Subject: Powered walking exoskeleton for gait training

We run rehabilitation clinics and want a battery-powered leg exoskeleton that lets people with paralysed or very weak legs stand up, walk and sit down, balancing on two forearm crutches with a therapist behind them. We would take 50 a year.

Wearers weigh up to 100 kg, stand 1.60 to 1.85 m tall and measure up to 390 mm across the hips. One machine must adjust to all of them, over their own clothes and flat shoes. Training pace is 0.4 m/s. For low chairs the hip must bend to 110 degrees and the knee to 105. Most wearers transfer sideways from a wheelchair, so each leg must move at least 60 degrees out of the way.

The machine should weigh no more than 23 kg, or 24.2 kg with its crutches, which must meet ISO 11334-1. It must run four hours. Our charging cabinets take removable 48 V lithium packs.

If power fails, the knees must not give way. The emergency stop must work without software. No driven joint may draw in a finger. Therapists steady and lift by the backpack, so allow 400 N upward or sideways on any grip. Use is indoors and dry, with surfaces wiped with disinfectant.

We are aiming at a build cost of EUR 18,000. Our manufacturing partner has general machining, sheet metal, welding and assembly, and buys in castings, forgings, mouldings, composites, printed parts, heat treatment, coatings, sewing and electronics as needed.

---

**What the wearer asks of the joints**

Standing up is the hard case. I count 81 kg above the hips, wearer and machine together, shared by two legs: 81 × 9.81 / 2 = 397 N. With the trunk leant forward, this acts about 0.2 m behind the knee and gives 79 Nm. A thigh with its drive, about 14 kg, adds 27 Nm. So each knee needs about 106 Nm, and I set the peak at 120. The hip carries the leaning trunk, 397 N × 0.2 m = 79 Nm, and I set its peak at 100. A more upright rise needs help from the crutches.

At 0.4 m/s with 0.45 m steps, a step takes 1.1 s. The shin swings forward through 60 degrees in about half a second, which peaks near 190 deg/s. I set the knee at 200 deg/s and the hip at 150.

For the structure, the worst moment is push-off, with everything on the ball of one foot: 124.2 kg × 9.81 = 1,220 N.

**Four drives that lie along the leg**

The obvious drive is a motor with a strain-wave gear on each joint axis. For 120 Nm that is a drum roughly 100 mm across, standing out beside the knee where the wheelchair's side is. I reckon EUR 1,200 for each gear, so four would take EUR 4,800, over a quarter of the cost aim. I choose a ball screw lying along the limb instead, pushing a crank through a link. It uses catalogue parts and keeps the housing 40 mm wide.

The motor is a 40 mm, 200 W brushless type with 0.36 Nm rated and 1.2 Nm peak. On a 12 mm screw of 2 mm lead, at 90% efficiency, it pushes 2π × 1.2 / 0.002 × 0.9 = 3,390 N at peak and 1,020 N rated. The crank is 45 mm. At the knee its effective lever is 28 mm straight, 45 mm half bent and 36 mm at 90 degrees. That gives 94, 120 (held there by the amplifier) and 120 Nm. The knee's rated 37 Nm at 200 deg/s is 129 W, inside the motor's rating.

The link's pin sits 18 mm off the screw's axis, so the push also tips the nut's yoke: 3,390 × 18 = 61 Nm. Two guide carriages 38 mm apart take this as 1.6 kN each. The leaning link raises it to about 2.3 kN at the fully bent hip, against 4.3 kN static. Two angular-contact bearings take the thrust. The pivot sees about 3.39 + 1.22 = 4.6 kN, and a single needle cup is good for 8.2 kN.

Hip and knee share motor, screw and guide types, bearings, yoke, cap and motor mount. The hip's wider range, -20 to 115 degrees, needs 91 mm of stroke against the knee's 79. Its link is 76 mm long instead of 134, to keep the housing low. Its housing stands above and behind the pivot. Its front is hollowed where a short thigh brings up the knee's motor cover. At 135 degrees the cover would stand 9 mm deep in that hollow, 3 mm from its wall, and could crush a finger. I therefore stop the hip at 115. Those 20 degrees keep the cover's near edge, 118 mm from the hip axis, back by 118 × 0.35 = 41 mm, so 32 mm stay open where a finger needs 25. The stop's ledge stands clear of the turning drum and has its own rubber pad.

A ball screw runs backwards under load, so the knee needs a brake. I put a spring-applied 2 Nm brake on the motor's tail, where the reduction works for it. Even at the worst lever, 24 mm fully bent, it holds 2π × 2 / 0.002 × 0.024 = 150 Nm. A button in the cover frees the knee by hand. The hips have none yet: I saved about 300 g a side and trusted to the crutches, which was wrong.

Crank and housing would open and shut like scissors. A printed drum therefore turns with each crank, and at the knee it runs inside a fixed hood. The link is thinned to 5 mm between its eyes, so its slit is only 5.8 mm wide.

**Fitting one frame to many people**

The hip drives slide on the pelvis beam, 48 mm a side. The thigh tube slides in a clamped socket and sets hip to knee from 365 to 470 mm. The shank rod does the same from 360 to 480 mm. Taking each segment as a quarter of body height, 1.60 to 1.85 m needs about 400 to 460 mm. Both telescopes keep 58 mm of overlap at full length.

For the transfer, a hinge 50 mm below the hip axis lets the leg swing out 70 degrees. A sprung ring slides up over two tangs and locks it. A cross bolt would be simpler, but it can be left out or half home. The thigh also turns 8 degrees each way against a preloaded spring.

A driven ankle would add over 2 kg a side at the end of the leg, plus two more drives to pay for. I use a pin with two springs and 10 degrees each way. One spring lifts the toe, the other eases the shank onto its forward stop, and that stop carries push-off. That moment is 1,220 N × 165 mm = 201 Nm. In the 18 × 11 mm shank rod it makes about 410 MPa, so the rod is 42CrMo4 hardened to 42 HRC. In 7075 aluminium, which yields near 500 MPa, that stress would leave little margin and would soon bring fatigue.

**Making fifty a year**

There are eighteen kinds of plastic cover, case, guard and small holder. At an assumed EUR 8,000 a mould, tooling would cost EUR 144,000, or EUR 2,880 on each machine of the first year. I print them in PA12 powder, which needs no draft and lets bosses and cable ducts grow out of the walls. Loaded housings, cranks and clamps are milled from 7075-T6, with inside corners rounded for the cutter. Links, stubs and ankle rockers are milled or turned from 42CrMo4. Back plate, shell, thigh braces and shin arms are laser-cut, and all but the flat back plate are bent. The 8 mm shin arms must be bent soft and hardened afterwards, as 7075-T6 may crack at their 48 mm radius.

**Power, stop and cables**

Each pack has thirteen cells and 46.8 V × 4.5 Ah. Two hold 421 Wh, or 105 W averaged over four hours. They slide in from behind and latch.

The stop button has two contacts. One drops a wired line that gates all four amplifiers and releases the brakes to hold. The other opens the transistor switch that feeds the drives. A resistor on the back plate absorbs what the motors return when the wearer sits down.

The hip amplifiers sit in the backpack, the knee amplifiers on the thighs. One sleeved cable per leg carries power, data and the stop line in a 425 mm loop past the hip, long enough for the longest thigh. A thin lead goes on to the heel and toe sensors and stays outside the shoe.

**Assembly and service**

The backpack frame comes first and takes its batteries, then the hip drives on their slides, the thighs, the knee drives and the shanks with finished feet. The leg and hip cables follow, then covers, handles, pendant and soft harness. The backpack cover and the hip motor covers have open slots, so they come off over the leg and hip cables. The backpack cover's own switches and the pendant's cord must be unplugged.

**Check against the brief**

- Wearer's 100 kg: the shank rod sees 410 × 1.03 = 422 MPa and yields near 1,200. Its fatigue where it is pressed in, and the other leg parts' strength, must be worked out.
- Wearer's height: met at the legs, by the telescope ranges above; the fit of harness, clothes and shoes is to be tested. Hips: met, 433 mm between the pivot caps at the widest setting.
- Joint range: met, hip 115 and knee 120 degrees. From 107 degrees the thigh strap's tape presses on the lower belt's ring tab; both are cloth and give way.
- Sideways transfer: met, 70 degrees. The leg swings freely from upright to about 110 degrees of hip flexion; beyond that it meets the housing.
- Mass: missed. Torso 4.7, batteries 2.4, hip drives 5.6, thighs 7.4, shanks 2.8 and feet 3.2 make 26.1 kg, and 27.3 with crutches; hip brakes make that 26.7 and 27.9. Push-off load rises by about 3%. The drive housings must be lightened as far as their strength, worked out anew, allows; would the clinics accept what is left of the 3.7 kg excess?
- Crutches: bought to ISO 11334-1 for 130 kg. Wearer and machine make 128 with hip brakes, so the finished machine and a clothed wearer must be weighed against that limit.
- Pace and four hours: to be tested.
- 48 V removable packs: met in voltage, at 46.8 V. The clinics must say whether their cabinets take this pack's size, plug and 54.6 V charge.
- Power failure: met at the knees, 150 Nm held against 106, missed at the hips. The hips go free, and the wearer must hold the trunk up on the crutches. Then, or at an emergency stop, a weak wearer can fold forward and fall, so each hip motor needs the knee's brake and hand release, for 0.6 kg in all, a bigger cover and 14 of the 105 W. The brake is 52 mm across and the hip's cover 50, so the cover's shape, its gap to the battery's latch and the brake's leads to the main board have to be worked out.
- Stop without software: met by wiring.
- Fingers: to be tested with a probe. Past 100 degrees the knee shows its 5.8 mm slit. At the hip's end stop 32 mm stay open between the knee's motor cover and the hip housing, against the 25 that a finger needs.
- Grips: met. If one end takes all 400 N at 66 mm, the handle foot sees about 80 MPa, and 7075 yields near 500. Pushed sideways at mid-height, the tube sees at most 400 N × 323 mm / 4 = 32 Nm, or 78 MPa, and 6061-T4 yields at 110.
- Wiping: the covers have no seals, and the backpack's has open vent slots, so a damp cloth and no spray. Missed on the cloth pads, straps and porous PA12, which soak up disinfectant: they need wipeable covers and a sealing coat.
- Cost: not costed. The screw drives, shared parts and absence of moulds serve it, but every part must be priced against the EUR 18,000 before release.

Other weak spots: torque falls at the ends of travel, to 80 Nm at the fully bent knee and 90 at the fully extended hip. At the low chair's 105 degrees the knee gives 101 Nm, short of the 106 I worked out, so the crank's pin must go 5 degrees back, for 108 Nm there and 80 with the knee straight, with drum and both end stops redrawn to suit. Until then the wearer must help with the crutches. The thigh's centring spring may make its full stroke at every step, from about 630 to 1,000 MPa. Plain spring wire tires at that, so it must be shot-peened or made softer, and then tested.

**Free hips and too much weight**

The model that follows still lacks the hip brakes, the lighter housings and the other changes named above. All hold up its release, and so does the clinics' answer on the weight that is left.

design.py (build123d, millimetres) builds the pieces and their assembly, and ends with product, the parts list, where each made piece names the folder of its shop programs. Part 1 of 5:

FILE: design.py
"""Forward is -x and the wearer's left is -y. Handed pieces are drawn for the left leg and mirrored."""
import math
from collections import defaultdict
from functools import cache

from build123d import *

# ---- Skeleton and pose
HIP_Y, HIP_Z = 200, 875.9
THIGH, SHANK, ANKLE_Z = 385, 410, 90
KNUCKLE = 50                        # hip axis to abduction pin
CANT = 5                            # the locked leg leans inward
HIP_TILT, KNEE_TILT = 18, 13        # screw axis to torso and to thigh
LEFT, RIGHT = -1, 1
SIDES = {LEFT: "left", RIGHT: "right"}
HIP_POSE, KNEE_POSE = {LEFT: 32, RIGHT: -1}, {LEFT: 39, RIGHT: 9}
HIP_RANGE, KNEE_RANGE = (-20, 115), (0, 120)    # further up, a short thigh's knee can would trap a finger against the hip housing
WIDTH_TRAVEL, THIGH_TRAVEL, SHANK_TRAVEL = 48, (-20, 85), (-50, 70)
ABDUCTION, THIGH_TURN, SHANK_TURN, ANKLE_SWING, LOCK_TRAVEL = 70, 8, 10, 10, 9
ANKLE_POSE = ANKLE_SWING

# ---- Drive: pivot at the origin, z along the screw
CRANK, SLIDER_X, SCREW_X = 45, 46, 64
LEAD = 2
HIP_CRANK_AT, KNEE_CRANK_AT = 84, 57            # crank pin from the driven link's axis
LINK = {"hip": 76, "knee": 134}
LINK_WAIST, LINK_EYE, LINK_BLEND = 5, 12, 2     # thin between its eyes, so that its slit in the guard takes no finger
BLOCK_Z = {"hip": 150.5, "knee": 211}           # underside of the bearing block
LEDGE_Z = {"hip": -14.7, "knee": 56.5}          # lower end stop
LEDGE_X = {"hip": 60, "knee": 55}               # its edge; the hip's stays clear of the guard
RAIL = {"hip": (-18, 164), "knee": (53, 153)}   # start, length
BED_FLOOR = {"hip": -35.2, "knee": 48.8}        # the hip's lies deeper under its rail, to save weight
RAIL_PITCH, RAIL_END, RAIL_RUN_OUT = 25, {"hip": 20, "knee": 15}, 4.2    # the hip's first screw goes in above the end stop
BACK_X, ROOM_X, BED_X, FRONT_X, BROW_X = 24, 34, 92, 98, 101
HALF_IN, HALF_OUT, HALF_CRANK = 16, 20, 11.5
PIVOT_CUP, PIVOT_WASHER, PIVOT_BOSS = (20.02, 26, 10), (20.2, 32, 0.5), (39, 33)     # HK2010 needle cup; the plate's boss, inside and outside
HALF_HUB = HALF_CRANK + PIVOT_WASHER[2] + 0.05
HALF_BOSS = HALF_HUB + PIVOT_CUP[2]
HALF_SHAFT = HALF_BOSS + 0.1
BLOCK_H, MOTOR_FACE, FLANGE_D = 35, 50, 44
THRUST_SEAT = 13.98                             # 0.02 less than the pair of bearings, which the seated cap nips
MOTOR_L, BRAKE_L, ENCODER_L = 56, 28, 11
BRAKE_D, BRAKE_NOTCH = 52, 20                   # the leads pass down a notch in its back
KNEE_CAN_H, CAN_LID, CAN_LID_SCREWS = 114, 3, [(x, y) for x in (-16.5, 16.5) for y in (-16.5, 16.5)]
RELEASE_X, RELEASE_D, RELEASE_TRAVEL = 20, 11, 3    # the brake's hand release, from the motor's axis
PLATE_BREAK, PLATE_BEVEL = 1, 3
FORK, FORK_FLOOR, FORK_LEAD = 10.4, 17.5, 53    # the link's slot in a crank
HUB_R, EYE_R, NOSE_R, PIVOT_SEAT, SHAFT_SEAT, NEEDLE_SEAT = 17, 10, 64, 25.97, 19.97, 11.97
PIN_SEAT = {4: 3.98, 5: 4.98, 6: 5.98, 8: 7.98, 10: 9.98}    # undersize reamers for pressed dowels
PIN_SLIP = {5: 5.05, 6: 6.05, 8: 8.05}          # oversize reamers for what slips over a pair of them
CARRIAGE_X, CARRIAGE_L, CARRIAGES = 79, 34, (-16, 22)     # two on each rail, from the yoke's pin
NUT_SEAT, YOKE_FOOT, YOKE_FLOOR = 34, -27.5, 3
CAN_X, CAN_SEAT, CAN_POST = 66, 25, 6           # the knee's can passes over the brake, so it stands on two posts
CAN_BOSS = {"hip": (FLANGE_D / 2 - 1, CAN_SEAT - 1), "knee": (FLANGE_D / 2 - 1 + CAN_POST, 29)}     # inner face and screw's seat
POT_AT, POT_SCREWS, POT_SEAT = 45, (27, 36), 4
MOTOR_SCREWS = [(17 * math.cos(math.radians(a)), 17 * math.sin(math.radians(a))) for a in (30, 150, 210, 330)]
CAP_SCREWS, MOUNT_SCREWS = [(x, y) for x in (-12.5, 12.5) for y in (-10, 10)], [(-24, -10), (24, 10)]
NUT_SCREWS = [(x, y) for x in (-7, 7) for y in (-12, 12)]
CARRIAGE_SCREWS = [(y, z) for y in (-10, 10) for z in (-7.5, 7.5)]
YOKE_SCREWS = [(y, z + middle) for middle in CARRIAGES for y, z in CARRIAGE_SCREWS]
BLOCK_SCREWS, SPINE_SCREWS = [(85, 6), (85, 19)], [(0, 14), (0, 28)]
BLOCK_END_SCREW, BLOCK_DOWEL = {"hip": (47, 28), "knee": (41, 19)}, {"hip": (80, 28), "knee": (41, 7)}
COUPLING_Z, COUPLING_SCREWS = 23, (4, 18)
BRAKE_SCREWS, ENCODER_SCREWS = [(0, -13), (0, 13)], [(-10, 0), (10, 0)]
WALL_SCREWS = {"hip": [(29.5, 100)], "knee": [(29.5, 140), (29.5, 186), (29.5, 230)]}
LUG_SCREW, LUG_DOWEL = {"hip": (3, 31), "knee": (6.5, 45)}, {"hip": (16, 41), "knee": (20, 77)}
CLIP_SCREWS, MOTOR_CLIP = [(80, 136), (43, 104)], (30, 196)
SLIDE_SCREWS, SLIDE_DOWELS = [(100.5, z) for z in (85, 109, 137, 161)], [(100.5, 97), (100.5, 149)]
GUARD_SCREWS, GUARD_X = {"hip": (-25, -33), "knee": (-26, -44)}, {"hip": 20, "knee": 21}    # on the crank's flank
GUARD_R, GUARD_RIM, GUARD_LEAD = {"hip": 58, "knee": 66}, 55.3, {"hip": 20, "knee": 33}    # the rim runs on ahead of the crank pin
HOOD_R, HOOD_WALL, HOOD_END, HOOD_SCREW = 69.5, 2.5, 133, (68, 35.5)    # its end stays 25 mm from the straight leg's strut
SPINE_CHIN = [(55, 47.5), (85, 38.5)]           # underside of the knee's spine


def polar(r, angle):
    """A point r from the origin, turned from +z toward +x."""
    return r * math.sin(math.radians(angle)), r * math.cos(math.radians(angle))


def swung(point, angle):
    """An (x, z) point, with what follows it, turned from +z toward +x."""
    s, c = polar(1, angle)
    return (point[0] * c + point[1] * s, point[1] * c - point[0] * s, *point[2:])


def on_thigh(point):
    """A point of the knee drive, seen from the thigh."""
    x, *rest = swung(point, KNEE_TILT)
    return (-x, *rest)


# ---- Thigh: heights from the abduction pin
KNUCKLE_HALF, TONGUE, SLOT_ROOF, SLOT_ROOT, RING_TOP, RING_SEAT, STUB_LIP = 20, 10.8, 10, 2, -23, -36, -52
TONGUE_BREAK = 0.6 * SLOT_ROOT
TONGUE_RUN_OUT = 25                 # radius in which the tongue's flats end, below the tangs
TANGS = (29, 12, 3.3)               # over both tangs
RING_POCKET = (TANGS[0] + 0.1, TANGS[1] + 0.2, 3.2)
TANG_END, TANG_LEAD, RING_KEY_Z, RING_KEYWAY = -30, 1, -30, (4.1, 8.4)   # the keyway's width, and its floor from the axis
SQUARE = (21, 21, 4.5)              # on the stub for the fork, and on the tube for the sleeve
FORK_TOP, FORK_HUB, CAGE_TOP, CAGE_PLAY, CAGE_BACK, CAGE_HALF, CAGE_SCREWS = -62, 31, -55.5, 0.2, 40.5, 25, [(0, -20.5), (0, 20.5)]
CENTRING_X, CENTRING_L, POST_HALF, SLEEVE_STEP, SLEEVE_END = 30, 36, 5, -74, -101
THRUST_Z, TUBE_TOP, TUBE_SQUARE, TUBE_END, TUBE_HEAD = -67, -68, -88, -265, 26
LOWER_BUSH, TUBE_LAND = -119, -125
BRACE_Y, BRACE_Z, BRACE_R, BRACE_FLAT, BRACE_SCREWS = 17, -95.5, 90, 38, (-13, 13)
BRACE_T, BRACE_ARC, BRACE_TAIL, BRACE_DROP, STRAP_SCREWS = 5, 85, 16, 45, (-13, 13)
CUFF_R = 76                         # of the strap's front
THIGH_AT = (BRACE_Y + BRACE_T + CUFF_R, BRACE_Z - BRACE_DROP)      # middle of the wearer's thigh: inward, up
TAPE_T, FOAM_T = 1, 8               # hook or loop tape; the padding of the cuffs
TAPE_LEAD, LOOP_SPARE = {"Thigh": 60, "Shin": 20, "Belt": 20}, {"Thigh": 40}    # tape ahead of a strap's last bend; degrees of loop tape beyond its end
THIGH_LAP, SHIN_LAP = 130, 55       # degrees of the cuff over which a strap closes on itself
STRAP_LAP = 2 + 2 * TAPE_T          # a strap's end lies this far outside its start
# heights from the knee
SOCKET_TOP, SOCKET_FLOOR, SOCKET_BACK, SOCKET_HALF, KEY_Z = 213, 48, 26, 13, 165
SOCKET_CLAMP, SOCKET_SLIT, SLIT = [(19, 206), (19, 194)], (38, 208, 40), 1.5
KNEE_BOARD, KNEE_BOARD_AT = (50, 120), (-17, 150)
KNEE_BOARD_SCREWS, COVER_TOP, LEAD_HOLE = [(-33, 203), (-23, 163), (-35, 97)], 36, (-20, 73)
PCB, PAD_T, LEG_CLIP = 1.6, 4, (-19, 203)

# ---- Shank: heights from the knee
STRUT_D, ROD_D, STRUT_END, STRUT_PIN_Z, STOP_SCREW_Z = 25, 18, -262, -36, -212
TENON, TENON_L, TENON_ROOT = (24, 15, 5.2), 39, 2     # the strut's, in the knee crank
ROD_TOP, ROD_SEAT, ROD_PIN, ROD_BORE, ROD_MOUTH = -134, 9.5, 16, 11, (14, 30)
ROD_SLIDE, ROD_PRESS = ROD_D - 0.05, ROD_D + 0.03       # in the strut and in the rocker
ROD_GROOVE_W, ROD_GROOVE_FLOOR, ROD_TICK = 6.2, 7.4, (1, 0.25)    # the ticks' ball cutter and depth
NECK_D, NECK_ROOT, NECK_BLEND, NECK_TOP = 21.6, 30, 2, 52
COLLAR_Z, CUFF_Z, CUFF_SCREWS, EYE = -251, -131, [(-36, -16), (-36, 16)], (25.5, 4.4)
CLAMP_FACE, CLAMP_BACK, CLAMP_TIP, ARM_T, ARM_R = 6, 11, 44, 8, 48
CUFF_KEY, KEY_SEAT, KEY_ROOF = (3, 36), 10.7, 13.9      # DIN 6885; floor and roof of its way, from the strut's axis
SHIN_AT, SHIN_FLAT, SHIN_R, SHIN_H = (-80, 78, -118), 24, 45, 136
SHIN_SCREWS, SHIN_BOLTS, SHIN_STRAPS = (-7, 7), (-21, 21), (-49, 49)

# ---- Ankle, from its pin, and foot, from the floor
ANKLE_HALF, ANKLE_ROOM, ANKLE_BASE, ANKLE_END, ANKLE_WEB, SEAT_THREAD = 15, 11, -65, 39, -19, 14
ROCKER_ARM, ROCKER_UNDER, BUMPER_T, BUMPER_X, REST_X = 31.5, -6, 2, 22.5, 23.5
SPRING_X, ANKLE_SPRING_L, PLUNGER_SEAT, PLUNGER_TRAVEL = 21, 35, -22, 4.1
ANKLE_SCREWS, COVER_DOWEL = [(-28, 20), (28, 20), (0, -31)], (0, -19)
HALF_PIN, PIN_BREAK, DRIFT_HOLE = 14, 0.3, 6
BRACKET_SCREWS, BRACKET_DOWELS = [(x, z) for x in (-33.5, 33.5) for z in (-59, -36)] + [(0, -36)], [(-33, -47.5), (33, -47.5)]
BRACKET_WALL, BRACKET_BASE, BRACKET_TOP, HEEL_SCREWS = 9, 6, -28, [(x, y) for x in (-33, 33) for y in (-1, 32)]
BRACKET_HALF, BRACKET_EDGE, SENSOR_WELL, KEY_HOLE, KEY_HOLES = 40, 42, (0, 10), 9, [(-SPRING_X, 7), (SPRING_X, 7)]
TREAD, FOOTPLATE, SOLE_SKIN, ANKLE_CLIP = 4, 10, 2, (-2, -42)
SOLE_POCKETS = [[(-204, 14, 5.5), (-165, -4, 10), (-125, -6, 5.5), (-90, 6, 8)], [(-223, 34.5, 12), (-76, 34.5, 8)],     # discs that each one wraps
                [(-221, 61.5, 12), (-68, 61.5, 9)], [(-190, 82, 5.5), (-110, 85, 7), (-160, 87, 10)],
                [(-22, 68, 16), (12, 30, 10), (30, 54, 8), (20, 87, 8), (-30, 84, 8)]]
DECK = TREAD + FOOTPLATE
BINDING_AT, BINDING_HALF, WING_SCREWS = (-78, 48), 54, [(16, -20), (16, 20)]
HEEL, HEEL_R, HEEL_STOP_SCREWS = (14, 56), 44, [(45, 65), (36, 81)]
WING_FLANGE, WING_SLANT, BUCKLE_RIVET, LADDER_RIVET, LADDER_BED = 34, 22, 8, 20, 4.5

# ---- Torso, from the middle of the hip axis
SLIDE_AT, SLIDE_H, SLIDE_T = (154, 78), 60, 12
WIDTH_SCREWS = (64, 128)
FRAME_X, REAR_X, PACK_LOW, PACK_TOP, RAIL_Y, RAIL_T = 138, 196, 128, 520, 90, 12
SKIN = 1.5                          # back plate and computer cover
BEAM_BACK, BEAM_SCREWS = 152, (-37, 37)
FRAME_SCREWS = (150, 265, 385, 505)
PLATE_SCREWS = [(y, z) for y in (-RAIL_Y, RAIL_Y) for z in FRAME_SCREWS] + [(0, 62), (0, 94)]
BATTERY_AT, BATTERY = (167, 97, 312), (54, 58, 330)     # middle of its inner face; depth, width, height
DOCK_Z, SHELF_SCREWS, BATTERY_PLAY = -105, (-14, 14), 0.3
BATTERY_KEY = (-20, 4, 3)           # place, width and height of the rib on the lower shelf
LATCH_Z, LATCH_TRAVEL, LATCH_SCREWS = 135, 7, [(-6, -17), (6, -17)]
BATTERY_SCREWS = [(x, z) for x in (-21, 21) for z in (-158, 158)]
MAIN_BOARD, MAIN_BOARD_Z = (156, 170), 325
MAIN_BOARD_SCREWS = [(x, y) for x in (-72, 0, 72) for y in (-58, 79)]
HANDLE_Y, HANDLE_Z, HANDLE_SPAN, HANDLE_OUT, HANDLE_R, HANDLE_D, HANDLE_WALL = 86, 166, 323, 66, 48, 19, 2
HANDLE_FOOT, HANDLE_SPIGOT, HANDLE_PIN, FOOT_SCREWS = 6, 18, 9, (-16, 16)
HANDLE_SCREWS = [HANDLE_Z + end + z for end in (0, HANDLE_SPAN) for z in FOOT_SCREWS]
COVER_SCREWS = [(y, z) for y, z in PLATE_SCREWS if y and z not in HANDLE_SCREWS]
STOP_AT, SWITCH_AT, CORD_AT = (0, 445), (0, 488), (-38, 470)
GROMMET_X, GROMMET_Y, CABLE_SLOT = 176, {"leg": 30, "hip": 62}, 10.5
GROMMET_BORE, GROMMET_HOLE = {"Leg grommet": 6.6, "Hip grommet": 9.8, "Cord grommet": 4}, 14
GROMMETS = [(GROMMET_X, side * y) for side in SIDES for y in GROMMET_Y.values()]
SHELL_FLAT, SHELL_WING, SHELL_BEND, SHELL_R, SHELL_Z = 200, 52, 35, 12, (50, 480)
SHELL_SCREWS = [(y, z) for y, z in PLATE_SCREWS if y and z < SHELL_Z[1]]
SHELL_WINDOWS, WING_WINDOWS = [(56, 120), (180, 235), (295, 365), (405, 462)], [(62, 102), (335, 420)]
RESISTOR_Z, RESISTOR_SCREWS = 430, [(-19.8, -10.7), (19.8, 10.7)]
CUSHION_Z, CUSHION_T, CUSHION_R = (121, 265, 409), 20, 10
SHOULDER_AT, SHOULDER_LEAN, SHOULDER_RIVETS = (62, 498), 5, (-12, 12)
BELT_Z, BELT_LAP, BELT_END, BELT_RIVETS = (140, 235), 30, 45, (-9, 9)
PENDANT, PENDANT_BOARD, CORD_Z, CRADLE_FINGERS = (164, 54), (140, 46), 11.4, (-60, 60)
PENDANT_SCREWS = [(x, y) for x in (-65, 65) for y in (-18, 18)]
PENDANT_KEYS, DISPLAY_X, CRADLE_SCREWS = [(24, 0), (37, 13), (37, 0), (37, -13), (50, 0), (63, 0)], -22, (-55, 55)

# ---- Electrics: the nets on each kind of plug, and each socket's reference, mouth and direction on its board
COUNTS, SECTORS = ["A", "B", "INDEX"], ["CU", "CV", "CW"]    # the encoder's tracks; the sectors commutate the motor from power-up
PINS = {"motor": ["U", "V", "W"], "encoder": ["+5V", "GND", *COUNTS, *SECTORS], "pot": ["+3V3", "ANGLE", "GND"], "brake": ["BRAKE_FEED", "BRAKE"],
        "foot": ["+3V3", "HEEL", "+3V3", "TOE"], "power": ["STANDBY", "SWITCHED"], "stop": ["+12V", "STOP", None, "GND", "ARMED"],
        "pendant": ["+3V3", "GND", "PSCL", "PSDA"], "resistor": ["DUMP", "DUMP_FEED"]}
PINS["feedback"] = PINS["encoder"] + PINS["pot"]
SCREEN = ["GND"]                    # a screen's drain wire takes the plug's last pin
LEG_PINS = ["GND", "STOP", "GND", "CANH", "+48V", "GND", "SWITCHED", "CANL"]
KNEE_SOCKETS = {"leg": ("J1", 6, 33, "top"), "motor": ("J2", -25, -19, "left"), "brake": ("J3", -25, -34, "left"), "encoder": ("J4", -25, -2.5, "left"),
                "pot": ("J5", -5, -60, "bottom"), "foot": ("J6", 6, -60, "bottom")}
MAIN_SOCKETS = {"pendant": ("J1", -62, 85, "top"), "stop": ("J2", 46, 85, "top"), "power": ("J3", 60, 85, "top"), "resistor": ("J4", -48, 85, "top")} | {
    (side, name): (f"J{5 + 2 * k + (side == RIGHT)}", side * x, -85, "bottom")
    for side in SIDES for k, (name, x) in enumerate({"battery": 8.5, "leg": 25.5, "motor": 43.5, "feedback": 63}.items())}
PENDANT_SOCKET = ("J1", -63, 0, "left")
CLIP_BORE, CLIP_WALL, CLIP_REACH = {"Cable clip": 6.6, "Lead clip": 3}, 1.2, 8

# ---- Crutch, from its tip
CRUTCH_FORK, CRUTCH_BEND, GRIP_RISE = 905, 17, 19
CRUTCH_OUTER, CRUTCH_INNER, CRUTCH_WALL, CRUTCH_PITCH = 22.2, 19, 1.5, 25
UPPER_TUBE, LOWER_TUBE, BUTTON_Z = (325, 890), (20, 585), 522
ARM_TUBE, CUFF_TUBE, ARM_BUTTON = (15, 140), (60, 235), 105      # from the fork
CRUTCH_POSE = {LEFT: ((29, -308, 0), (29, -308, 905)), RIGHT: ((-562, 431, 6.8), (-212, 342, 836))}  # tip, fork

# ---- Turned outlines, (diameter, z)
PIVOT_SHAFT = [(19, HALF_SHAFT), (20, HALF_SHAFT - 0.5), (20, 0.5 - HALF_SHAFT), (19, -HALF_SHAFT)]
PIVOT_SCREW = [(27, 1.5), (28, 1), (28, 0), (14, 0), (14, -9.3), (12.6, -10)]
PIVOT_THREAD = 12
ANKLE_PIN = [(10 - 2 * PIN_BREAK, HALF_PIN), (10, HALF_PIN - PIN_BREAK), (10, PIN_BREAK - HALF_PIN), (10 - 2 * PIN_BREAK, -HALF_PIN)]
THIGH_STUB = [(19.95, SLOT_ROOF), (19.95, STUB_LIP, 0.5), (29, STUB_LIP), (29, STUB_LIP - 2), (26.2, STUB_LIP - 2), (26.2, THRUST_Z + 2), (19.96, THRUST_Z + 2, 2),
              (19.96, -79.5), (15.4, -87.5, 12), (13.96, -103), (13.96, LOWER_BUSH), (9, LOWER_BUSH - 1), (9, TUBE_LAND - 0.1)]
THIGH_TUBE = [(TUBE_HEAD - 1, TUBE_TOP), (TUBE_HEAD + 0.02, TUBE_TOP - 0.5), (TUBE_HEAD + 0.02, TUBE_SQUARE), (24.1, TUBE_SQUARE),
              (24.1, SLEEVE_END + 1.5), (19.95, SLEEVE_END + 1.5, 2), (19.95, TUBE_END + 0.5), (19, TUBE_END)]
TUBE_MOUTH = [(22, TUBE_TOP), (22, -80), (16, TUBE_SQUARE)]
LOCK_RING = [(36, RING_TOP), (38, RING_TOP - 1), (38, RING_SEAT + 1), (36, RING_SEAT), (28, RING_SEAT - 1), (28, STUB_LIP + LOCK_TRAVEL)]
SHANK_STRUT = [(STRUT_D - 3, TENON_L - NOSE_R), (STRUT_D, TENON_L - 1.5 - NOSE_R), (STRUT_D, STRUT_END + 0.5), (STRUT_D - 1, STRUT_END)]
SPRING_SEAT = [(10, 4), (11, 3.5), (11, 0), (20.6, 0), (22, -0.7), (22, -7.3), (20.6, -8)]
PLUNGER = [(4, ROCKER_UNDER, 17), (7.96, ROCKER_UNDER - 0.4), (7.96, ANKLE_WEB, 0.5), (20, ANKLE_WEB), (20, PLUNGER_SEAT), (11, PLUNGER_SEAT, 0.5),
           (11, PLUNGER_SEAT - 3.5), (10, PLUNGER_SEAT - 4)]
TICK_PITCH = 10

# ---- Springs: wire, outside, active coils, free and fitted length
SPRINGS = {"lock": (1.0, 23, 2, 26, RING_SEAT - STUB_LIP), "centring": (2.8, 15, 7.5, 43.1, CENTRING_L),
           "stance": (3.2, 20, 5.5, 41.5, ANKLE_SPRING_L - PLUNGER_TRAVEL), "heel": (3, 20, 6, 43, ANKLE_SPRING_L)}

PITCH = {3: 0.5, 4: 0.7, 5: 0.8, 6: 1, 14: 1, 22: 1}
CLEARANCE = {3: 3.4, 4: 4.5, 5: 5.5, 6: 6.6}
X, Y, Z = Vector(1, 0, 0), Vector(0, 1, 0), Vector(0, 0, 1)
CUT, KEEP = Mode.SUBTRACT, Mode.INTERSECT


# ======== Sketches and features

def outline(*corners):
    """A face through corners (x, y) or (x, y, radius)."""
    face = Face(Wire.make_polygon([c[:2] for c in corners]))
    for c in corners:
        if len(c) > 2:
            face = face.fillet_2d(c[2], [face.vertices().sort_by_distance((*c[:2], 0))[0]])
    return face if face.normal_at().Z > 0 else -face


def wrapped(*discs):
    """The face that a band encloses, led anticlockwise round discs (x, y, radius); it passes inside those of negative radius."""
    runs = []
    for a, b in zip(discs, discs[1:] + discs[:1]):
        heading = math.atan2(b[1] - a[1], b[0] - a[0]) - math.asin((b[2] - a[2]) / math.dist(a[:2], b[:2]))
        out = Vector(math.sin(heading), -math.cos(heading))
        runs.append((Vector(a[:2]) + out * a[2], Vector(b[:2]) + out * b[2]))
    edges = []
    for (start, end), (onward, _) in zip(runs, runs[1:] + runs[:1]):
        edges.append(Edge.make_line(start, end))
        if (onward - end).length > 1e-6:
            edges.append(Edge.make_tangent_arc(end, end - start, onward))
    return Face(Wire(edges))


def oblong(x0, x1, y0, y1, radius=0):
    return outline(*[(x, y, radius) if radius else (x, y) for x, y in ((x0, y0), (x1, y0), (x1, y1), (x0, y1))])


def centred(width, height, radius=0, at=(0, 0)):
    return oblong(at[0] - width / 2, at[0] + width / 2, at[1] - height / 2, at[1] + height / 2, radius)


def sliding(socket):
    """What slides into a socket of (width, height, corner radius)."""
    width, height, radius = socket
    return centred(width - 0.04, height - 0.04, radius)


def disc(d, at=(0, 0)):
    return Face(Wire.make_circle(d / 2, Plane((*at, 0))))


def slot(a, b, width):
    return wrapped((*a, width / 2), (*b, width / 2))


def hexagon(flats):
    return outline(*[polar(flats / math.sqrt(3), a) for a in range(30, 390, 60)])


def slab(sketch, axis, a, b, mode=Mode.ADD, at=Location()):
    """Extrudes a sketch from a to b along "x" (drawn in y, z), "y" (in x, z) or "z"."""
    plane, way = {"x": (Plane.YZ, X), "y": (Plane.XZ, Y), "z": (Plane.XY, Z)}[axis]
    extrude(at * Pos(way * min(a, b)) * plane.location * sketch, abs(b - a), dir=heading(at, way), mode=mode)


def heading(frame, way):
    return (frame * Pos(way)).position - frame.position


def spot(frame, *point):
    return (frame * Pos(*point)).position


def facing(point, way):
    """A place whose z points along way."""
    return Plane(Vector(point), z_dir=way).location


def turned(steps, mode=Mode.ADD, at=(Location(),)):
    """Revolves an outline of (diameter, z) or (diameter, z, radius) about z."""
    half = Plane.XZ * outline((0, steps[0][1]), *[(d / 2, *rest) for d, *rest in steps if d], (0, steps[-1][1]))
    solid = revolve(half, Axis.Z, mode=Mode.PRIVATE).solid()
    add([place * solid for place in at], mode=mode)


def holes(points, out, steps):
    turned(steps, CUT, [facing(p, out) for p in points])


def drill_point(d, depth):
    return [(d, -depth), (0, -depth - d / 2 * math.tan(math.radians(20)))]


def drilled(points, out, d, depth, lead=0):
    holes(points, out, ([(d + 2 * lead, 0)] if lead else []) + [(d, -lead), (d, -depth)])


def tapped(points, out, d, depth):
    core = d - PITCH[d]
    holes(points, out, [(d, 0), (d, -depth), (core, -depth), *drill_point(core, depth + 2.5 * PITCH[d])])


def reamed(points, out, d, depth, lead=0.4):
    core = round(d - 0.3, 1)
    holes(points, out, [(d + 2 * lead, 0), (d, -lead), (d, -depth), (core, -depth), *drill_point(core, depth + 1)])


def countersunk(points, out, d, depth):
    head, shank = 2.24 * d, CLEARANCE[d]
    holes(points, out, [(head, 0), (shank, (shank - head) / 2), (shank, -depth)])


def counterbored(points, out, d, depth, head, sunk):
    holes(points, out, [(head, 0), (head, -sunk), (d, -sunk), (d, -depth)])


def at_x(x, points):
    return [(x, *p) for p in points]


def at_y(y, points):
    return [(p[0], y, p[1]) for p in points]


def at_z(z, points):
    return [(*p, z) for p in points]


def shifted(points, dx=0, dy=0):
    return [(x + dx, y + dy) for x, y in points]


def rim(part, axis, end):
    """The outer edges of the first (0) or last (-1) face along an axis."""
    return part.faces().filter_by(axis).sort_by(axis)[end].outer_wire().edges()


def other_hand(piece):
    with BuildPart() as part:
        add(mirror(piece, Plane.XZ, mode=Mode.PRIVATE))
    return part.part


class Sheet:
    """A blank bent along its x. Its path lists flat lengths and bends (angle, inner radius) or (angle, inner radius, slant)."""

    def __init__(self, thickness, *path):
        self.thickness, self.bends, self.starts, self.length = thickness, [], [], 0
        for step in path:
            self.starts.append(self.length)
            if isinstance(step, tuple):
                angle, radius, slant = (*step, 0)[:3]
                k = 0.43 if radius <= 3 * thickness else 0.5
                step = math.radians(abs(angle)) * (radius + k * thickness)
                self.bends.append((Pos(self.length, 0) * Rot(0, 0, slant), step, angle, radius, k))
            self.length += step

    def cut(self, flat, *openings):
        self.flat, self.openings = flat, openings
        return self

    def strip(self, width, radius=0, *openings):
        return self.cut(oblong(0, self.length, -width / 2, width / 2, radius), *openings)

    def curl(self, bend, share=1):
        line, allowance, angle, radius, _ = bend
        centre = self.thickness + radius if angle > 0 else -radius
        return line * Pos(0, 0, centre) * Rot(0, -angle * share, 0) * Pos(-allowance * share, 0, -centre) * line.inverse()

    def panel(self, count):
        """Takes a place on the blank to where it lies beyond so many bends."""
        place = Location()
        for bend in self.bends[:count]:
            place *= self.curl(bend)
        return place

    def along(self, x):
        """Where a place on the blank's middle line comes to lie."""
        place = Location()
        for bend in self.bends:
            place *= self.curl(bend, min(max((x - bend[0].position.X) / bend[1], 0), 1))
        return place * Pos(x, 0)

    def section(self, count, share):
        line, allowance = self.bends[count][:2]
        x = allowance * share
        across = (line.inverse() * self.flat).intersect(Edge.make_line((x, -2000), (x, 2000)))
        ends = [v.Y for v in across.vertices()]
        face = Pos(x, 0) * Plane.YZ.location * oblong(min(ends), max(ends), 0, self.thickness)
        return self.panel(count) * self.curl(self.bends[count], share) * line * face, (round(min(ends), 3), round(max(ends), 3))

    def formed(self):
        with BuildPart() as part:
            for count in range(len(self.bends) + 1):
                with BuildSketch(mode=Mode.PRIVATE) as flat:
                    add(self.flat)
                    for opening in self.openings:
                        add(opening, mode=CUT)
                    if count:
                        line, allowance = self.bends[count - 1][:2]
                        add(line * oblong(allowance, 3000, -2000, 2000), mode=KEEP)
                    if count < len(self.bends):
                        add(self.bends[count][0] * oblong(-3000, 0, -2000, 2000), mode=KEEP)
                slab(flat.sketch, "z", 0, self.thickness, at=self.panel(count))
                if count < len(self.bends):
                    line, _, angle, radius, _ = self.bends[count]
                    faces, spans = zip(*[self.section(count, k / 8) for k in range(9)])
                    hinge = self.panel(count) * line * Pos(0, 0, self.thickness + radius if angle > 0 else -radius)
                    if len(set(spans)) == 1:
                        revolve(faces[0], Axis(hinge.position, heading(hinge, -Y if angle > 0 else Y)), abs(angle))
                    else:
                        loft(faces)
        return part.part


# ======== Drives

def plate_top(joint):
    return BLOCK_Z[joint] + BLOCK_H


def ledge_screw(joint):
    return 66, LEDGE_Z[joint] - 5.5


def coupling_screw(joint):
    return SCREW_X, BLOCK_Z[joint] + COUPLING_Z + COUPLING_SCREWS[0]


def plate_screws(joint):
    return [*shifted([*BLOCK_SCREWS, BLOCK_END_SCREW[joint]], 0, BLOCK_Z[joint]), ledge_screw(joint), LUG_SCREW[joint]]


def plate_dowels(joint):
    return shifted([BLOCK_DOWEL[joint]], 0, BLOCK_Z[joint]) + [LUG_DOWEL[joint]]


def rail_screws(joint):
    start, length = RAIL[joint]
    return [(0, z) for z in range(start + RAIL_END[joint], start + length - 8, RAIL_PITCH)]


def side_plate(joint, shape, pocket):
    with BuildPart() as part:
        slab(shape, "y", HALF_IN, HALF_OUT)
        chamfer(rim(part, Axis.Y, -1), PLATE_BREAK)
        slab(pocket, "y", HALF_IN, HALF_IN + 1.5, CUT)
        slab(disc(PIVOT_BOSS[0]), "y", HALF_HUB, HALF_IN)
        slab(disc(PIVOT_BOSS[1]), "y", HALF_OUT, HALF_BOSS)
        drilled([(0, HALF_HUB, 0)], -Y, PIVOT_SEAT, PIVOT_CUP[2], 0.4)  # seat of an HK2010 needle cup
        countersunk(at_y(HALF_OUT, plate_screws(joint)), Y, 4, 4)
        countersunk(at_y(HALF_OUT, WALL_SCREWS[joint]), Y, 3, 4)
        drilled(at_y(HALF_IN, plate_dowels(joint)), -Y, 5, 4, 0.4)
        drilled(at_y(HALF_OUT, [polar(r, POT_AT) for r in POT_SCREWS]), Y, 3, 4)
    return part.part


@cache
def make_knee_plate_a():
    top = plate_top("knee")
    shape = wrapped((0, 0, 22), (FRONT_X - 8, 53, 8), (FRONT_X, top, 0), (BACK_X, top, 0), (BACK_X - 30, 104, -30))
    with BuildPart() as part:
        add(side_plate("knee", shape, oblong(40, 87, 68, 204, 7)))
        slab(outline((FRONT_X, HALF_OUT), (FRONT_X - PLATE_BEVEL, HALF_OUT), (FRONT_X, HALF_OUT - PLATE_BEVEL)), "z", 0, top, CUT)
        drilled(at_y(HALF_OUT, [MOTOR_CLIP]), Y, 3, 4)
        holes(at_y(HALF_OUT, [HOOD_SCREW]), Y, [(5.6, 0), (3.2, -1.2), (3.2, -4)])
    return part.part


def make_knee_plate_b():
    return other_hand(make_knee_plate_a())


HIP_TAIL = (108, 76)  # the step on the hip housing's back: how far back, and from what height
HIP_RELIEF = [(32, 179.5, 2), (43.5, 165.5, -5.2), (31.5, 115.5, -5.2), (BACK_X + 3, 108, 3)]  # hollows the front where a short thigh brings up the knee's can


def hip_plate_shape():
    top, (back, low), (beak, _, radius) = plate_top("hip"), HIP_TAIL, HIP_RELIEF[0]
    return wrapped((0, 0, 28), (14, -26, 14), (FRONT_X - 10, -30, 10), (FRONT_X + 9, low - 11, -9), (back - 6, low + 4, 6),
                   (back, top, 0), (beak - radius, top, 0), *HIP_RELIEF, (BACK_X - 40, 84, -40))


@cache
def make_hip_plate_a():
    with BuildPart() as part:
        add(side_plate("hip", hip_plate_shape(), oblong(40, 87, -16, 98, 7)))
        drilled(at_y(HALF_OUT, SLIDE_SCREWS), Y, CLEARANCE[6], 4)
        drilled(at_y(HALF_IN, SLIDE_DOWELS), -Y, PIN_SLIP[5], 4, 0.4)
        drilled(at_y(HALF_OUT, CLIP_SCREWS), Y, 3, 4)
    return part.part


def make_hip_plate_b():
    return other_hand(make_hip_plate_a())


def spine_holes(joint):
    drilled(at_x(BED_X, rail_screws(joint)), -X, 3, 20)
    for side in SIDES:
        tapped(at_y(side * HALF_IN, [ledge_screw(joint)]), Y * side, 4, 7.5)


def spine_bed(joint):
    """The inner side of a spine, from its top down to the lower end stop."""
    floor, ledge = BED_FLOOR[joint], LEDGE_Z[joint]
    return [(BED_X, plate_top(joint)), (BED_X, floor, RAIL_RUN_OUT), (77, floor, RAIL_RUN_OUT), (77, ledge), (LEDGE_X[joint], ledge)]


def make_knee_spine():
    """The housing's front wall: the guide's bed, with the lower end stop, and a raised brow over the bearing block."""
    with BuildPart() as part:
        slab(outline((BROW_X, plate_top("knee")), *spine_bed("knee"), (*SPINE_CHIN[0], 3), (*SPINE_CHIN[1], 5), (FRONT_X, 49.5, 8),
                     (FRONT_X, BLOCK_Z["knee"], 9), (BROW_X, BLOCK_Z["knee"] + 5)), "y", -HALF_IN, HALF_IN)
        spine_holes("knee")
        countersunk(at_x(BROW_X, shifted(SPINE_SCREWS, 0, BLOCK_Z["knee"])), X, 4, BROW_X - BED_X)
    return part.part


def make_hip_spine():
    """The housing's rear wall: the guide's bed, the lower end stop and the seat of the width slide."""
    back, low = HIP_TAIL
    with BuildPart() as part:
        slab(outline((back, plate_top("hip")), *spine_bed("hip"), (55, -27.8), (55, -40, 9), (FRONT_X, -40, 10), (FRONT_X, low - 6, 9), (back, low + 1, 6)), "y", -HALF_IN, HALF_IN)
        spine_holes("hip")
        for side in SIDES:
            tapped(at_y(side * HALF_IN, SLIDE_SCREWS), Y * side, 6, 10.5)
            reamed(at_y(side * HALF_IN, SLIDE_DOWELS), Y * side, PIN_SEAT[5], 8.5)
    return part.part


def make_hip_wall():
    """Shuts the housing's front from the bearing cap down to the hub. At full extension the crank's arm lands flat on its underside."""
    top, lip, nose = BLOCK_Z["hip"] - 4.2, 47.5, HIP_CRANK_AT - HIP_TILT + HIP_RANGE[0]
    flank = nose - math.degrees(math.acos((HUB_R - EYE_R) / CRANK))
    with BuildPart() as part:
        slab(outline((BACK_X, top), (BACK_X, 66, 40), (-10, 28, 2), swung((13.5, HUB_R, 2), flank), swung((43, HUB_R, 2), flank), (30, 54, 10), (30, 76, 30),
                     (ROOM_X, 102, 30), (lip, 136, 5), (lip, top)) & hip_plate_shape(), "y", -HALF_IN, HALF_IN)
        slab(slot((1.5, GUARD_RIM), (30, GUARD_RIM - 6), 9), "y", -HALF_IN, HALF_IN, CUT, Rot(0, nose - GUARD_LEAD["hip"], 0))  # for the guard's rim
        for side in SIDES:
            tapped(at_y(side * HALF_IN, WALL_SCREWS["hip"]), Y * side, 3, 7)
            tapped(at_y(side * HALF_IN, [LUG_SCREW["hip"]]), Y * side, 4, 7.5)
            reamed(at_y(side * HALF_IN, [LUG_DOWEL["hip"]]), Y * side, PIN_SEAT[5], 6.5)
    return part.part


def bearing_block(joint, shape):
    """Carries the screw's two thrust bearings"""
    with BuildPart() as part:
        slab(shape, "y", -HALF_IN, HALF_IN)
        holes([(SCREW_X, 0, 0)], -Z, [(22.8, 0), (22, -0.4), (22, -THRUST_SEAT), (18, -THRUST_SEAT), (18, -17)])
        drilled([(SCREW_X, 0, BLOCK_H)], Z, 26, BLOCK_H - 17, 0.4)
        tapped(at_z(0, shifted(CAP_SCREWS, SCREW_X)), -Z, 4, 9.1)
        tapped(at_z(BLOCK_H, shifted(MOUNT_SCREWS, SCREW_X)), Z, 4, 7.5)
        drilled([(SCREW_X, HALF_IN, 26)], Y, 12, 2 * HALF_IN)  # the key's way to the coupling
        for side in SIDES:
            tapped(at_y(side * HALF_IN, [*BLOCK_SCREWS, BLOCK_END_SCREW[joint]]), Y * side, 4, 7.5)
            reamed(at_y(side * HALF_IN, [BLOCK_DOWEL[joint]]), Y * side, PIN_SEAT[5], 6.5)
    return part.part


def make_bearing_block():
    with BuildPart() as part:
        add(bearing_block("knee", oblong(ROOM_X, BED_X, 0, BLOCK_H)))
        tapped(at_x(BED_X, SPINE_SCREWS), X, 4, 8.5)
    return part.part


def make_hip_bearing_block():
    return bearing_block("hip", oblong(BACK_X, BED_X, 0, BLOCK_H) & Pos(0, -BLOCK_Z["hip"]) * hip_plate_shape())


def make_motor_mount():
    height = MOTOR_FACE - BLOCK_H
    with BuildPart() as part:
        slab(disc(FLANGE_D) & centred(FLANGE_D + 2, FLANGE_D - 2), "z", 0, height)
        slab(wrapped((0, 0, 19), (*MOUNT_SCREWS[0], 3.7), (0, 0, 19), (*MOUNT_SCREWS[1], 3.7)), "z", 0, 6)
        turned([(25.97, 0), (25.97, -1.6), (25.17, -2)])
        drilled([(0, 0, height)], Z, 22, height + 2, 0.4)
        counterbored(at_z(0, MOTOR_SCREWS), -Z, CLEARANCE[3], height, 6, height - 8)
        drilled(at_z(6, MOUNT_SCREWS), Z, CLEARANCE[4], 6)
        for side in SIDES:
            tapped([(0, side * (FLANGE_D / 2 - 1), 8)], Y * side, 3, 6.5)
    return part.part


def make_bearing_cap():
    """Seated flat on the block; each of its four screws takes 850 N of the screw's peak pull."""
    with BuildPart() as part:
        slab(centred(37, 31.6, 4), "z", -4, 0)
        drilled([(0, 0, 0)], Z, 17, 4)
        countersunk(at_z(-4, CAP_SCREWS), -Z, 4, 4)
    return part.part


def make_yoke():
    """Joins ball nut, carriages and link; its pin is at z = 0. The two carriages take the link's offset as a couple, 1.6 kN each at peak thrust"""
    crossing = NUT_SEAT - CARRIAGES[1] - 4.5
    with BuildPart() as part:
        slab(wrapped((SLIDER_X, 0, 9), (55, YOKE_FOOT, 0), (CARRIAGE_X, YOKE_FOOT, 0), (CARRIAGE_X, NUT_SEAT, 0), (50, NUT_SEAT, 0)), "y", -15, 15)
        slab(oblong(30, SLIDER_X + 10, -30, 12), "y", -FORK / 2, FORK / 2, CUT)
        fillet(part.edges().filter_by(Axis.X).filter_by_position(Axis.Z, 11.9, 12.1), 3.2)
        holes([(SCREW_X, 0, NUT_SEAT)], Z, [(22.8, 0), (22, -0.4), (22, -19.5), (13, -19.5), (13, YOKE_FOOT - NUT_SEAT)])
        counterbored(at_x(30, YOKE_SCREWS), -X, CLEARANCE[3], 50, 5.8, CARRIAGE_X - YOKE_FLOOR - 30)
        tapped(at_z(NUT_SEAT, shifted(NUT_SCREWS, SCREW_X)), Z, 3, 14.8)
        drilled(at_z(NUT_SEAT, shifted(NUT_SCREWS, SCREW_X)), Z, CLEARANCE[3], crossing)
        drilled([(SLIDER_X, 15, 0)], Y, PIN_SEAT[8], 30, 0.4)
    return part.part


def link(length):
    with BuildPart() as part:
        with BuildSketch(Plane.XZ) as shape:
            Rectangle(8, length, align=(Align.CENTER, Align.MIN))
            with Locations((0, 0), (0, length)):
                Circle(8.5)
            fillet([v for v in shape.vertices() if abs(abs(v.X) - 4) < 0.01], 8)
        extrude(amount=5, both=True)
        for side in SIDES:
            slab(oblong(side * LINK_WAIST / 2, side * 10, LINK_EYE, length - LINK_EYE, LINK_BLEND), "x", -5, 5, CUT)
        drilled([(0, 5, 0), (0, 5, length)], Y, NEEDLE_SEAT, 10, 0.4)  # seats of HK0810 needle cups
    return part.part


def make_hip_link():
    return link(LINK["hip"])


def make_knee_link():
    return link(LINK["knee"])


def crank_head(angle):
    """Hub, fork and pin hole, alike on all four cranks."""
    slab(oblong(-20, 60, FORK_FLOOR, 60), "y", -FORK / 2, FORK / 2, CUT, Rot(0, angle - FORK_LEAD, 0))
    drilled([(0, HALF_CRANK, 0)], Y, SHAFT_SEAT, 2 * HALF_CRANK, 0.4)
    drilled(at_y(HALF_CRANK, [polar(CRANK, angle)]), Y, PIN_SEAT[8], 2 * HALF_CRANK, 0.4)


def knee_crank_shape():
    flank = GUARD_X["knee"]
    return wrapped((0, 0, HUB_R), (-HUB_R + 2, -NOSE_R + 2, 2), (flank - 4, -NOSE_R + 4, 4), (flank + 12, -19, -12), (*polar(CRANK, KNEE_CRANK_AT), EYE_R))


def hip_crank_shape():
    return wrapped((0, 0, HUB_R), (30 - KNUCKLE_HALF, -36, 30), (30 - KNUCKLE_HALF, -56, 30), (-13.5, -82, 0), (13.5, -82, 0), (KNUCKLE_HALF - 30, -56, 30),
                   (KNUCKLE_HALF + 10, -21, -10), (*polar(CRANK, HIP_CRANK_AT), EYE_R))


def make_knee_crank():
    with BuildPart() as part:
        slab(knee_crank_shape(), "y", -HALF_CRANK, HALF_CRANK)
        crank_head(KNEE_CRANK_AT)
        slab(centred(*TENON), "z", -NOSE_R, TENON_L + 1 - NOSE_R, CUT)
        chamfer(part.faces().sort_by(Axis.Z)[0].inner_wires()[0].edges(), TENON_ROOT)
        drilled([(0, HALF_CRANK, STRUT_PIN_Z)], Y, PIN_SEAT[5], 2 * HALF_CRANK, 0.4)
        tapped([(GUARD_X["knee"], 0, z) for z in GUARD_SCREWS["knee"]], X, 3, 6)
    return part.part


def guard(joint, crank, crank_at, half, blend, hollow):
    """A drum about the pivot: it turns with the crank, and fills the gap that would open and shut between crank and housing."""
    flank, radius, lead = GUARD_X[joint], GUARD_R[joint], GUARD_LEAD[joint]
    with BuildPart() as part:
        slab(disc(2 * radius), "y", -half, half)
        fillet(part.edges().filter_by(GeomType.CIRCLE), blend)
        slab(outline((flank, -90), (120, -90), polar(120, crank_at - lead), polar(CRANK, crank_at - lead), (flank, 0)), "y", -half, half, KEEP)
        slab(disc(2 * GUARD_RIM) & outline((0, 0), polar(90, crank_at), polar(90, crank_at - 2 * lead)), "y", -half, half, CUT)
        slab(crank, "y", -half, half, CUT)
        way = oblong(0, CRANK + 1, FORK_FLOOR, radius)
        for shape, width in ((way & disc(2 * (CRANK + LINK_EYE + 3)), FORK), (way, LINK_WAIST)):
            slab(shape, "y", -width / 2 - 0.4, width / 2 + 0.4, CUT, Rot(0, crank_at - FORK_LEAD, 0))
        slab(hollow, "y", 3 - half, half - 3, CUT)
        counterbored([(radius, 0, z) for z in GUARD_SCREWS[joint]], X, CLEARANCE[3], radius, 6.5, radius - flank - 5)
    return part.part


def make_knee_guard():
    return guard("knee", knee_crank_shape(), KNEE_CRANK_AT, HALF_CRANK, 4, outline((20, -17), (58, -17, 5), (63, 5, 30), (52, 30), (20, 30)))


def make_knee_hood():
    """The housing's round nose. The guard turns inside it, and the two overlap from the straight knee to the fully bent one."""
    half, inside = HALF_IN - 0.1, HOOD_R - HOOD_WALL
    with BuildPart() as part:
        slab(disc(2 * HOOD_R) & outline((0, 0), SPINE_CHIN[0], (120, 40), polar(120, HOOD_END)), "y", -half, half)
        slab(outline((0, 0), polar(HOOD_R, HOOD_END), (*polar(62, HOOD_END + 12), 40), (*polar(58, HOOD_END + 36), 10)), "y", -half, half)
        slab(outline(*SPINE_CHIN, (60, 20), (48, 42)), "y", -half, half)
        slab(disc(2 * inside), "y", HOOD_WALL - half, half - HOOD_WALL, CUT)
        slab(disc(2 * inside) & outline((0, -8), (80, 55), (0, 80)), "y", -half, half, CUT)  # the plates cover this part
        slab(disc(PIVOT_BOSS[0] + 0.4), "y", -half, half, CUT)
        drilled(at_y(half, [HOOD_SCREW]), Y, 2.3, 2 * half)
    return part.part


def make_hip_guard():
    return guard("hip", hip_crank_shape(), HIP_CRANK_AT, HALF_IN - 1, 1.5, outline((10, -19), (51, -19, 3), (55, -5), (10, -5)))


@cache
def make_left_hip_crank():
    """The hip's torque pries its two cheeks apart: they are blended at their roots, and the lock ring ties their tangs."""
    knuckle, (length, width, _) = Pos(0, 0, -KNUCKLE) * Rot(CANT, 0, 0), TANGS
    with BuildPart() as part:
        slab(hip_crank_shape(), "y", -HALF_CRANK, HALF_CRANK)
        crank_head(HIP_CRANK_AT)
        slab(oblong(-TONGUE / 2 - 0.1, TONGUE / 2 + 0.1, -40, SLOT_ROOF, SLOT_ROOT), "y", -20, 20, CUT, knuckle)  # the slot's roof is the adduction stop
        slab(centred(50, 40), "z", -45, TANG_END, CUT, knuckle)
        slab(centred(50, 40) - centred(*TANGS), "z", TANG_END, RING_TOP, CUT, knuckle)
        lead_in = [(width / 2, TANG_END + TANG_LEAD), (width / 2 - TANG_LEAD, TANG_END), (width / 2, TANG_END)]
        for side in SIDES:
            slab(outline(*[(side * y, z) for y, z in lead_in]), "x", -20, 20, CUT, knuckle)
            slab(outline(*[(side * (y + (length - width) / 2), z) for y, z in lead_in]), "y", -20, 20, CUT, knuckle)
        tapped([(GUARD_X["hip"], 0, z) for z in GUARD_SCREWS["hip"]], X, 3, 6)
        drilled([(KNUCKLE_HALF, 0, -KNUCKLE)], X, PIN_SEAT[8], 2 * KNUCKLE_HALF, 0.4)
    return part.part


def make_right_hip_crank():
    return other_hand(make_left_hip_crank())


def make_pivot_shaft():
    """Ground shafting, 60 HRC at its skin: pressed into the crank, its ends are the needles' raceways."""
    with BuildPart() as part:
        turned(PIVOT_SHAFT)
        for side in SIDES:
            counterbored([(0, 0, side * HALF_SHAFT)], Z * side, 13, HALF_SHAFT, 14, PIVOT_THREAD)  # M14 x 1
    return part.part


def make_pivot_screw():
    with BuildPart() as part:
        turned(PIVOT_SCREW)
        slab(disc(15) - disc(12.4), "z", -2, 0, CUT)  # relief of the M14 x 1 thread
        slab(hexagon(6), "z", PIVOT_SCREW[-1][1], 3, CUT)
    return part.part


@cache
def stop_pad_blank():
    return Sheet(2).cut(disc(22), disc(13))


def make_stop_pad():
    return stop_pad_blank().formed()


@cache
def hip_stop_pad_blank():
    return Sheet(2).cut(centred(16, 28, 2))


def make_hip_stop_pad():
    """Lies on the hip's lower end stop, outside the guard's sweep."""
    return hip_stop_pad_blank().formed()


def make_pivot_cap():
    """Holds the potentiometer over the pivot; its tail points along +y."""
    with BuildPart() as part:
        turned([(38, 0), (38, POT_SEAT + 2.5), (30, POT_SEAT + 7.5)])
        slab(slot((0, 12), (0, POT_SCREWS[1]), 11), "z", 0, 4)
        holes([(0, 0, 0)], -Z, [(PIVOT_BOSS[1] + 0.4, 0), (PIVOT_BOSS[1] + 0.4, -POT_SEAT), (22.2, -POT_SEAT), (22.2, -POT_SEAT - 5.5)])
        for turn in (-POT_AT, POT_AT):
            slab(oblong(-2.5, 2.5, 8, 20), "z", 0, POT_SEAT + 4.5, CUT, Rot(0, 0, turn))
        drilled([(0, r, 4) for r in POT_SCREWS], Z, CLEARANCE[3], 4)
    return part.part

def can_screw_bosses(joint):
    inside, seat = CAN_BOSS[joint]
    for side in SIDES:
        slab(centred(11, 14, at=(SCREW_X, 7)), "y", side * inside, side * seat)
        counterbored([(SCREW_X, side * 35, 8)], Y * side, CLEARANCE[3], 15, 6.6, 35 - seat)


def make_knee_can():
    """Covers motor, brake and encoder; the duct on its back takes their leads down."""
    centre, axis = [Pos(CAN_X, 0, 0)], [Pos(SCREW_X, 0, 0)]
    with BuildPart() as part:
        turned([(60, 0), (60, 69, 4), (54, 74)], at=centre)
        turned([(55.2, 64), (55.2, 76.5), (56, 77.5), (56, KNEE_CAN_H - CAN_LID)], at=axis)
        with BuildPart() as duct:
            slab(outline((11, 0), (50, 0), (50, 82), (29, 78, 8), (22, 30, 40)), "y", -16, 16)
            fillet([e for e in duct.edges() if abs(e.center().Y) > 15 and e.center().Z > 1 and e.center().X < 49], 4)
        turned([(56, 0), (56, 66.5), (48, 70)], CUT, centre)
        turned([(BRAKE_D + 0.8, 60), (BRAKE_D + 0.8, KNEE_CAN_H)], CUT, axis)
        for boss in shifted(CAN_LID_SCREWS, SCREW_X):
            slab(disc(7.4, boss), "z", KNEE_CAN_H - 13, KNEE_CAN_H - CAN_LID)
            drilled(at_z(KNEE_CAN_H - CAN_LID, [boss]), Z, 2.3, 10)
        slab(outline((13.5, 0), (52, 0), (52, 80), (31, 75.5, 6), (24.3, 29.5, 40)), "y", -12.5, 12.5, CUT)
        slab(disc(9.8, shifted(MOUNT_SCREWS, SCREW_X)[0]), "z", 0, 11, CUT)
        can_screw_bosses("knee")
        slab(centred(26, 5, 1, (CAN_X, 0)), "y", -31, 31, CUT)
    return part.part


def make_knee_can_lid():
    """Drawn from the middle of its top. The brake's release button lies flush in it."""
    with BuildPart() as part:
        turned([(54, 0), (56, -1), (56, 0.3 - CAN_LID), (55.4, -CAN_LID)])
        holes(at_z(0, CAN_LID_SCREWS), Z, [(5.6, 0), (3.2, -1.2), (3.2, -CAN_LID)])
        drilled([(RELEASE_X, 0, 0)], Z, RELEASE_D + 0.6, CAN_LID)
    return part.part


HIP_CAN_BACK, HIP_CAN_GLAND = HIP_TAIL[0], 20


def make_hip_can():
    shape = lambda wall: wrapped(*[(x, y, r - wall) for x, y, r in ((39, -11, 9), (SCREW_X, 0, CAN_SEAT), (HIP_CAN_BACK - 8, -12, 8),
                                                                    (HIP_CAN_BACK - 8, 12, 8), (SCREW_X, 0, CAN_SEAT), (39, 11, 9))])
    with BuildPart() as part:
        slab(shape(0), "z", 0, 87)
        fillet(rim(part, Axis.Z, -1), 4)
        slab(shape(2), "z", 0, 84, CUT)
        can_screw_bosses("hip")
        holes([(HIP_CAN_BACK, 0, HIP_CAN_GLAND)], X, [(GROMMET_HOLE, 0), (GROMMET_HOLE, -SKIN), (GROMMET_HOLE + 3, -SKIN), (GROMMET_HOLE + 3, -3)])
        slab(centred(8, CABLE_SLOT, at=(HIP_CAN_BACK, 0)), "z", 0, HIP_CAN_GLAND, CUT)
        slab(oblong(78, 88, -5, 9, 3), "y", -30, 30, CUT)  # the potentiometer's lead comes in here
    return part.part


# ======== Thigh

RING_KEY_ENDS = (RING_KEY_Z + 0.5, RING_KEY_Z - LOCK_TRAVEL - 0.5)


def make_thigh_stub():
    flat = [(TONGUE / 2, SLOT_ROOF), (TONGUE / 2, TANG_END - TONGUE_RUN_OUT, TONGUE_RUN_OUT), (40, TANG_END - TONGUE_RUN_OUT), (40, SLOT_ROOF)]
    with BuildPart() as part:
        turned(THIGH_STUB)
        for side in SIDES:
            slab(outline(*[(side * x, *rest) for x, *rest in flat]), "y", -11, 11, CUT)
            slab(outline(*[(side * (TONGUE / 2 + x), SLOT_ROOF + z) for x, z in ((-TONGUE_BREAK, 0), (0, 0), (0, -TONGUE_BREAK))]), "y", -10, 10, CUT)
        slab(oblong(-12, 2, -2, 12) - outline((-10, -20), (10, -20), (10, SLOT_ROOF), (-10, SLOT_ROOF, 11)), "x", -6, 6, CUT)
        drilled([(TONGUE / 2, 0, 0)], X, 8.05, TONGUE, 0.4)
        slab(slot(*[(0, z) for z in RING_KEY_ENDS], RING_KEYWAY[0]), "y", -RING_KEYWAY[1], -11, CUT)
        slab(disc(30) - sliding(SQUARE), "z", THRUST_Z, STUB_LIP - 2, CUT)
        tapped([(0, 0, THIGH_STUB[-1][1])], -Z, 6, 12)
    return part.part


def make_lock_ring():
    """Slides up over the hip crank's two tangs and locks the abduction hinge; a set screw in the stub's keyway keeps it in line with them."""
    with BuildPart() as part:
        turned(LOCK_RING)
        holes([(0, 0, RING_TOP)], Z, [(20, 0), (20, RING_SEAT - RING_TOP), (24, RING_SEAT - RING_TOP), (24, -30)])
        slab(centred(*RING_POCKET), "z", TANG_END - 1, RING_TOP, CUT)
        drilled([(0, -19, RING_KEY_Z)], -Y, 4, 10)
    return part.part
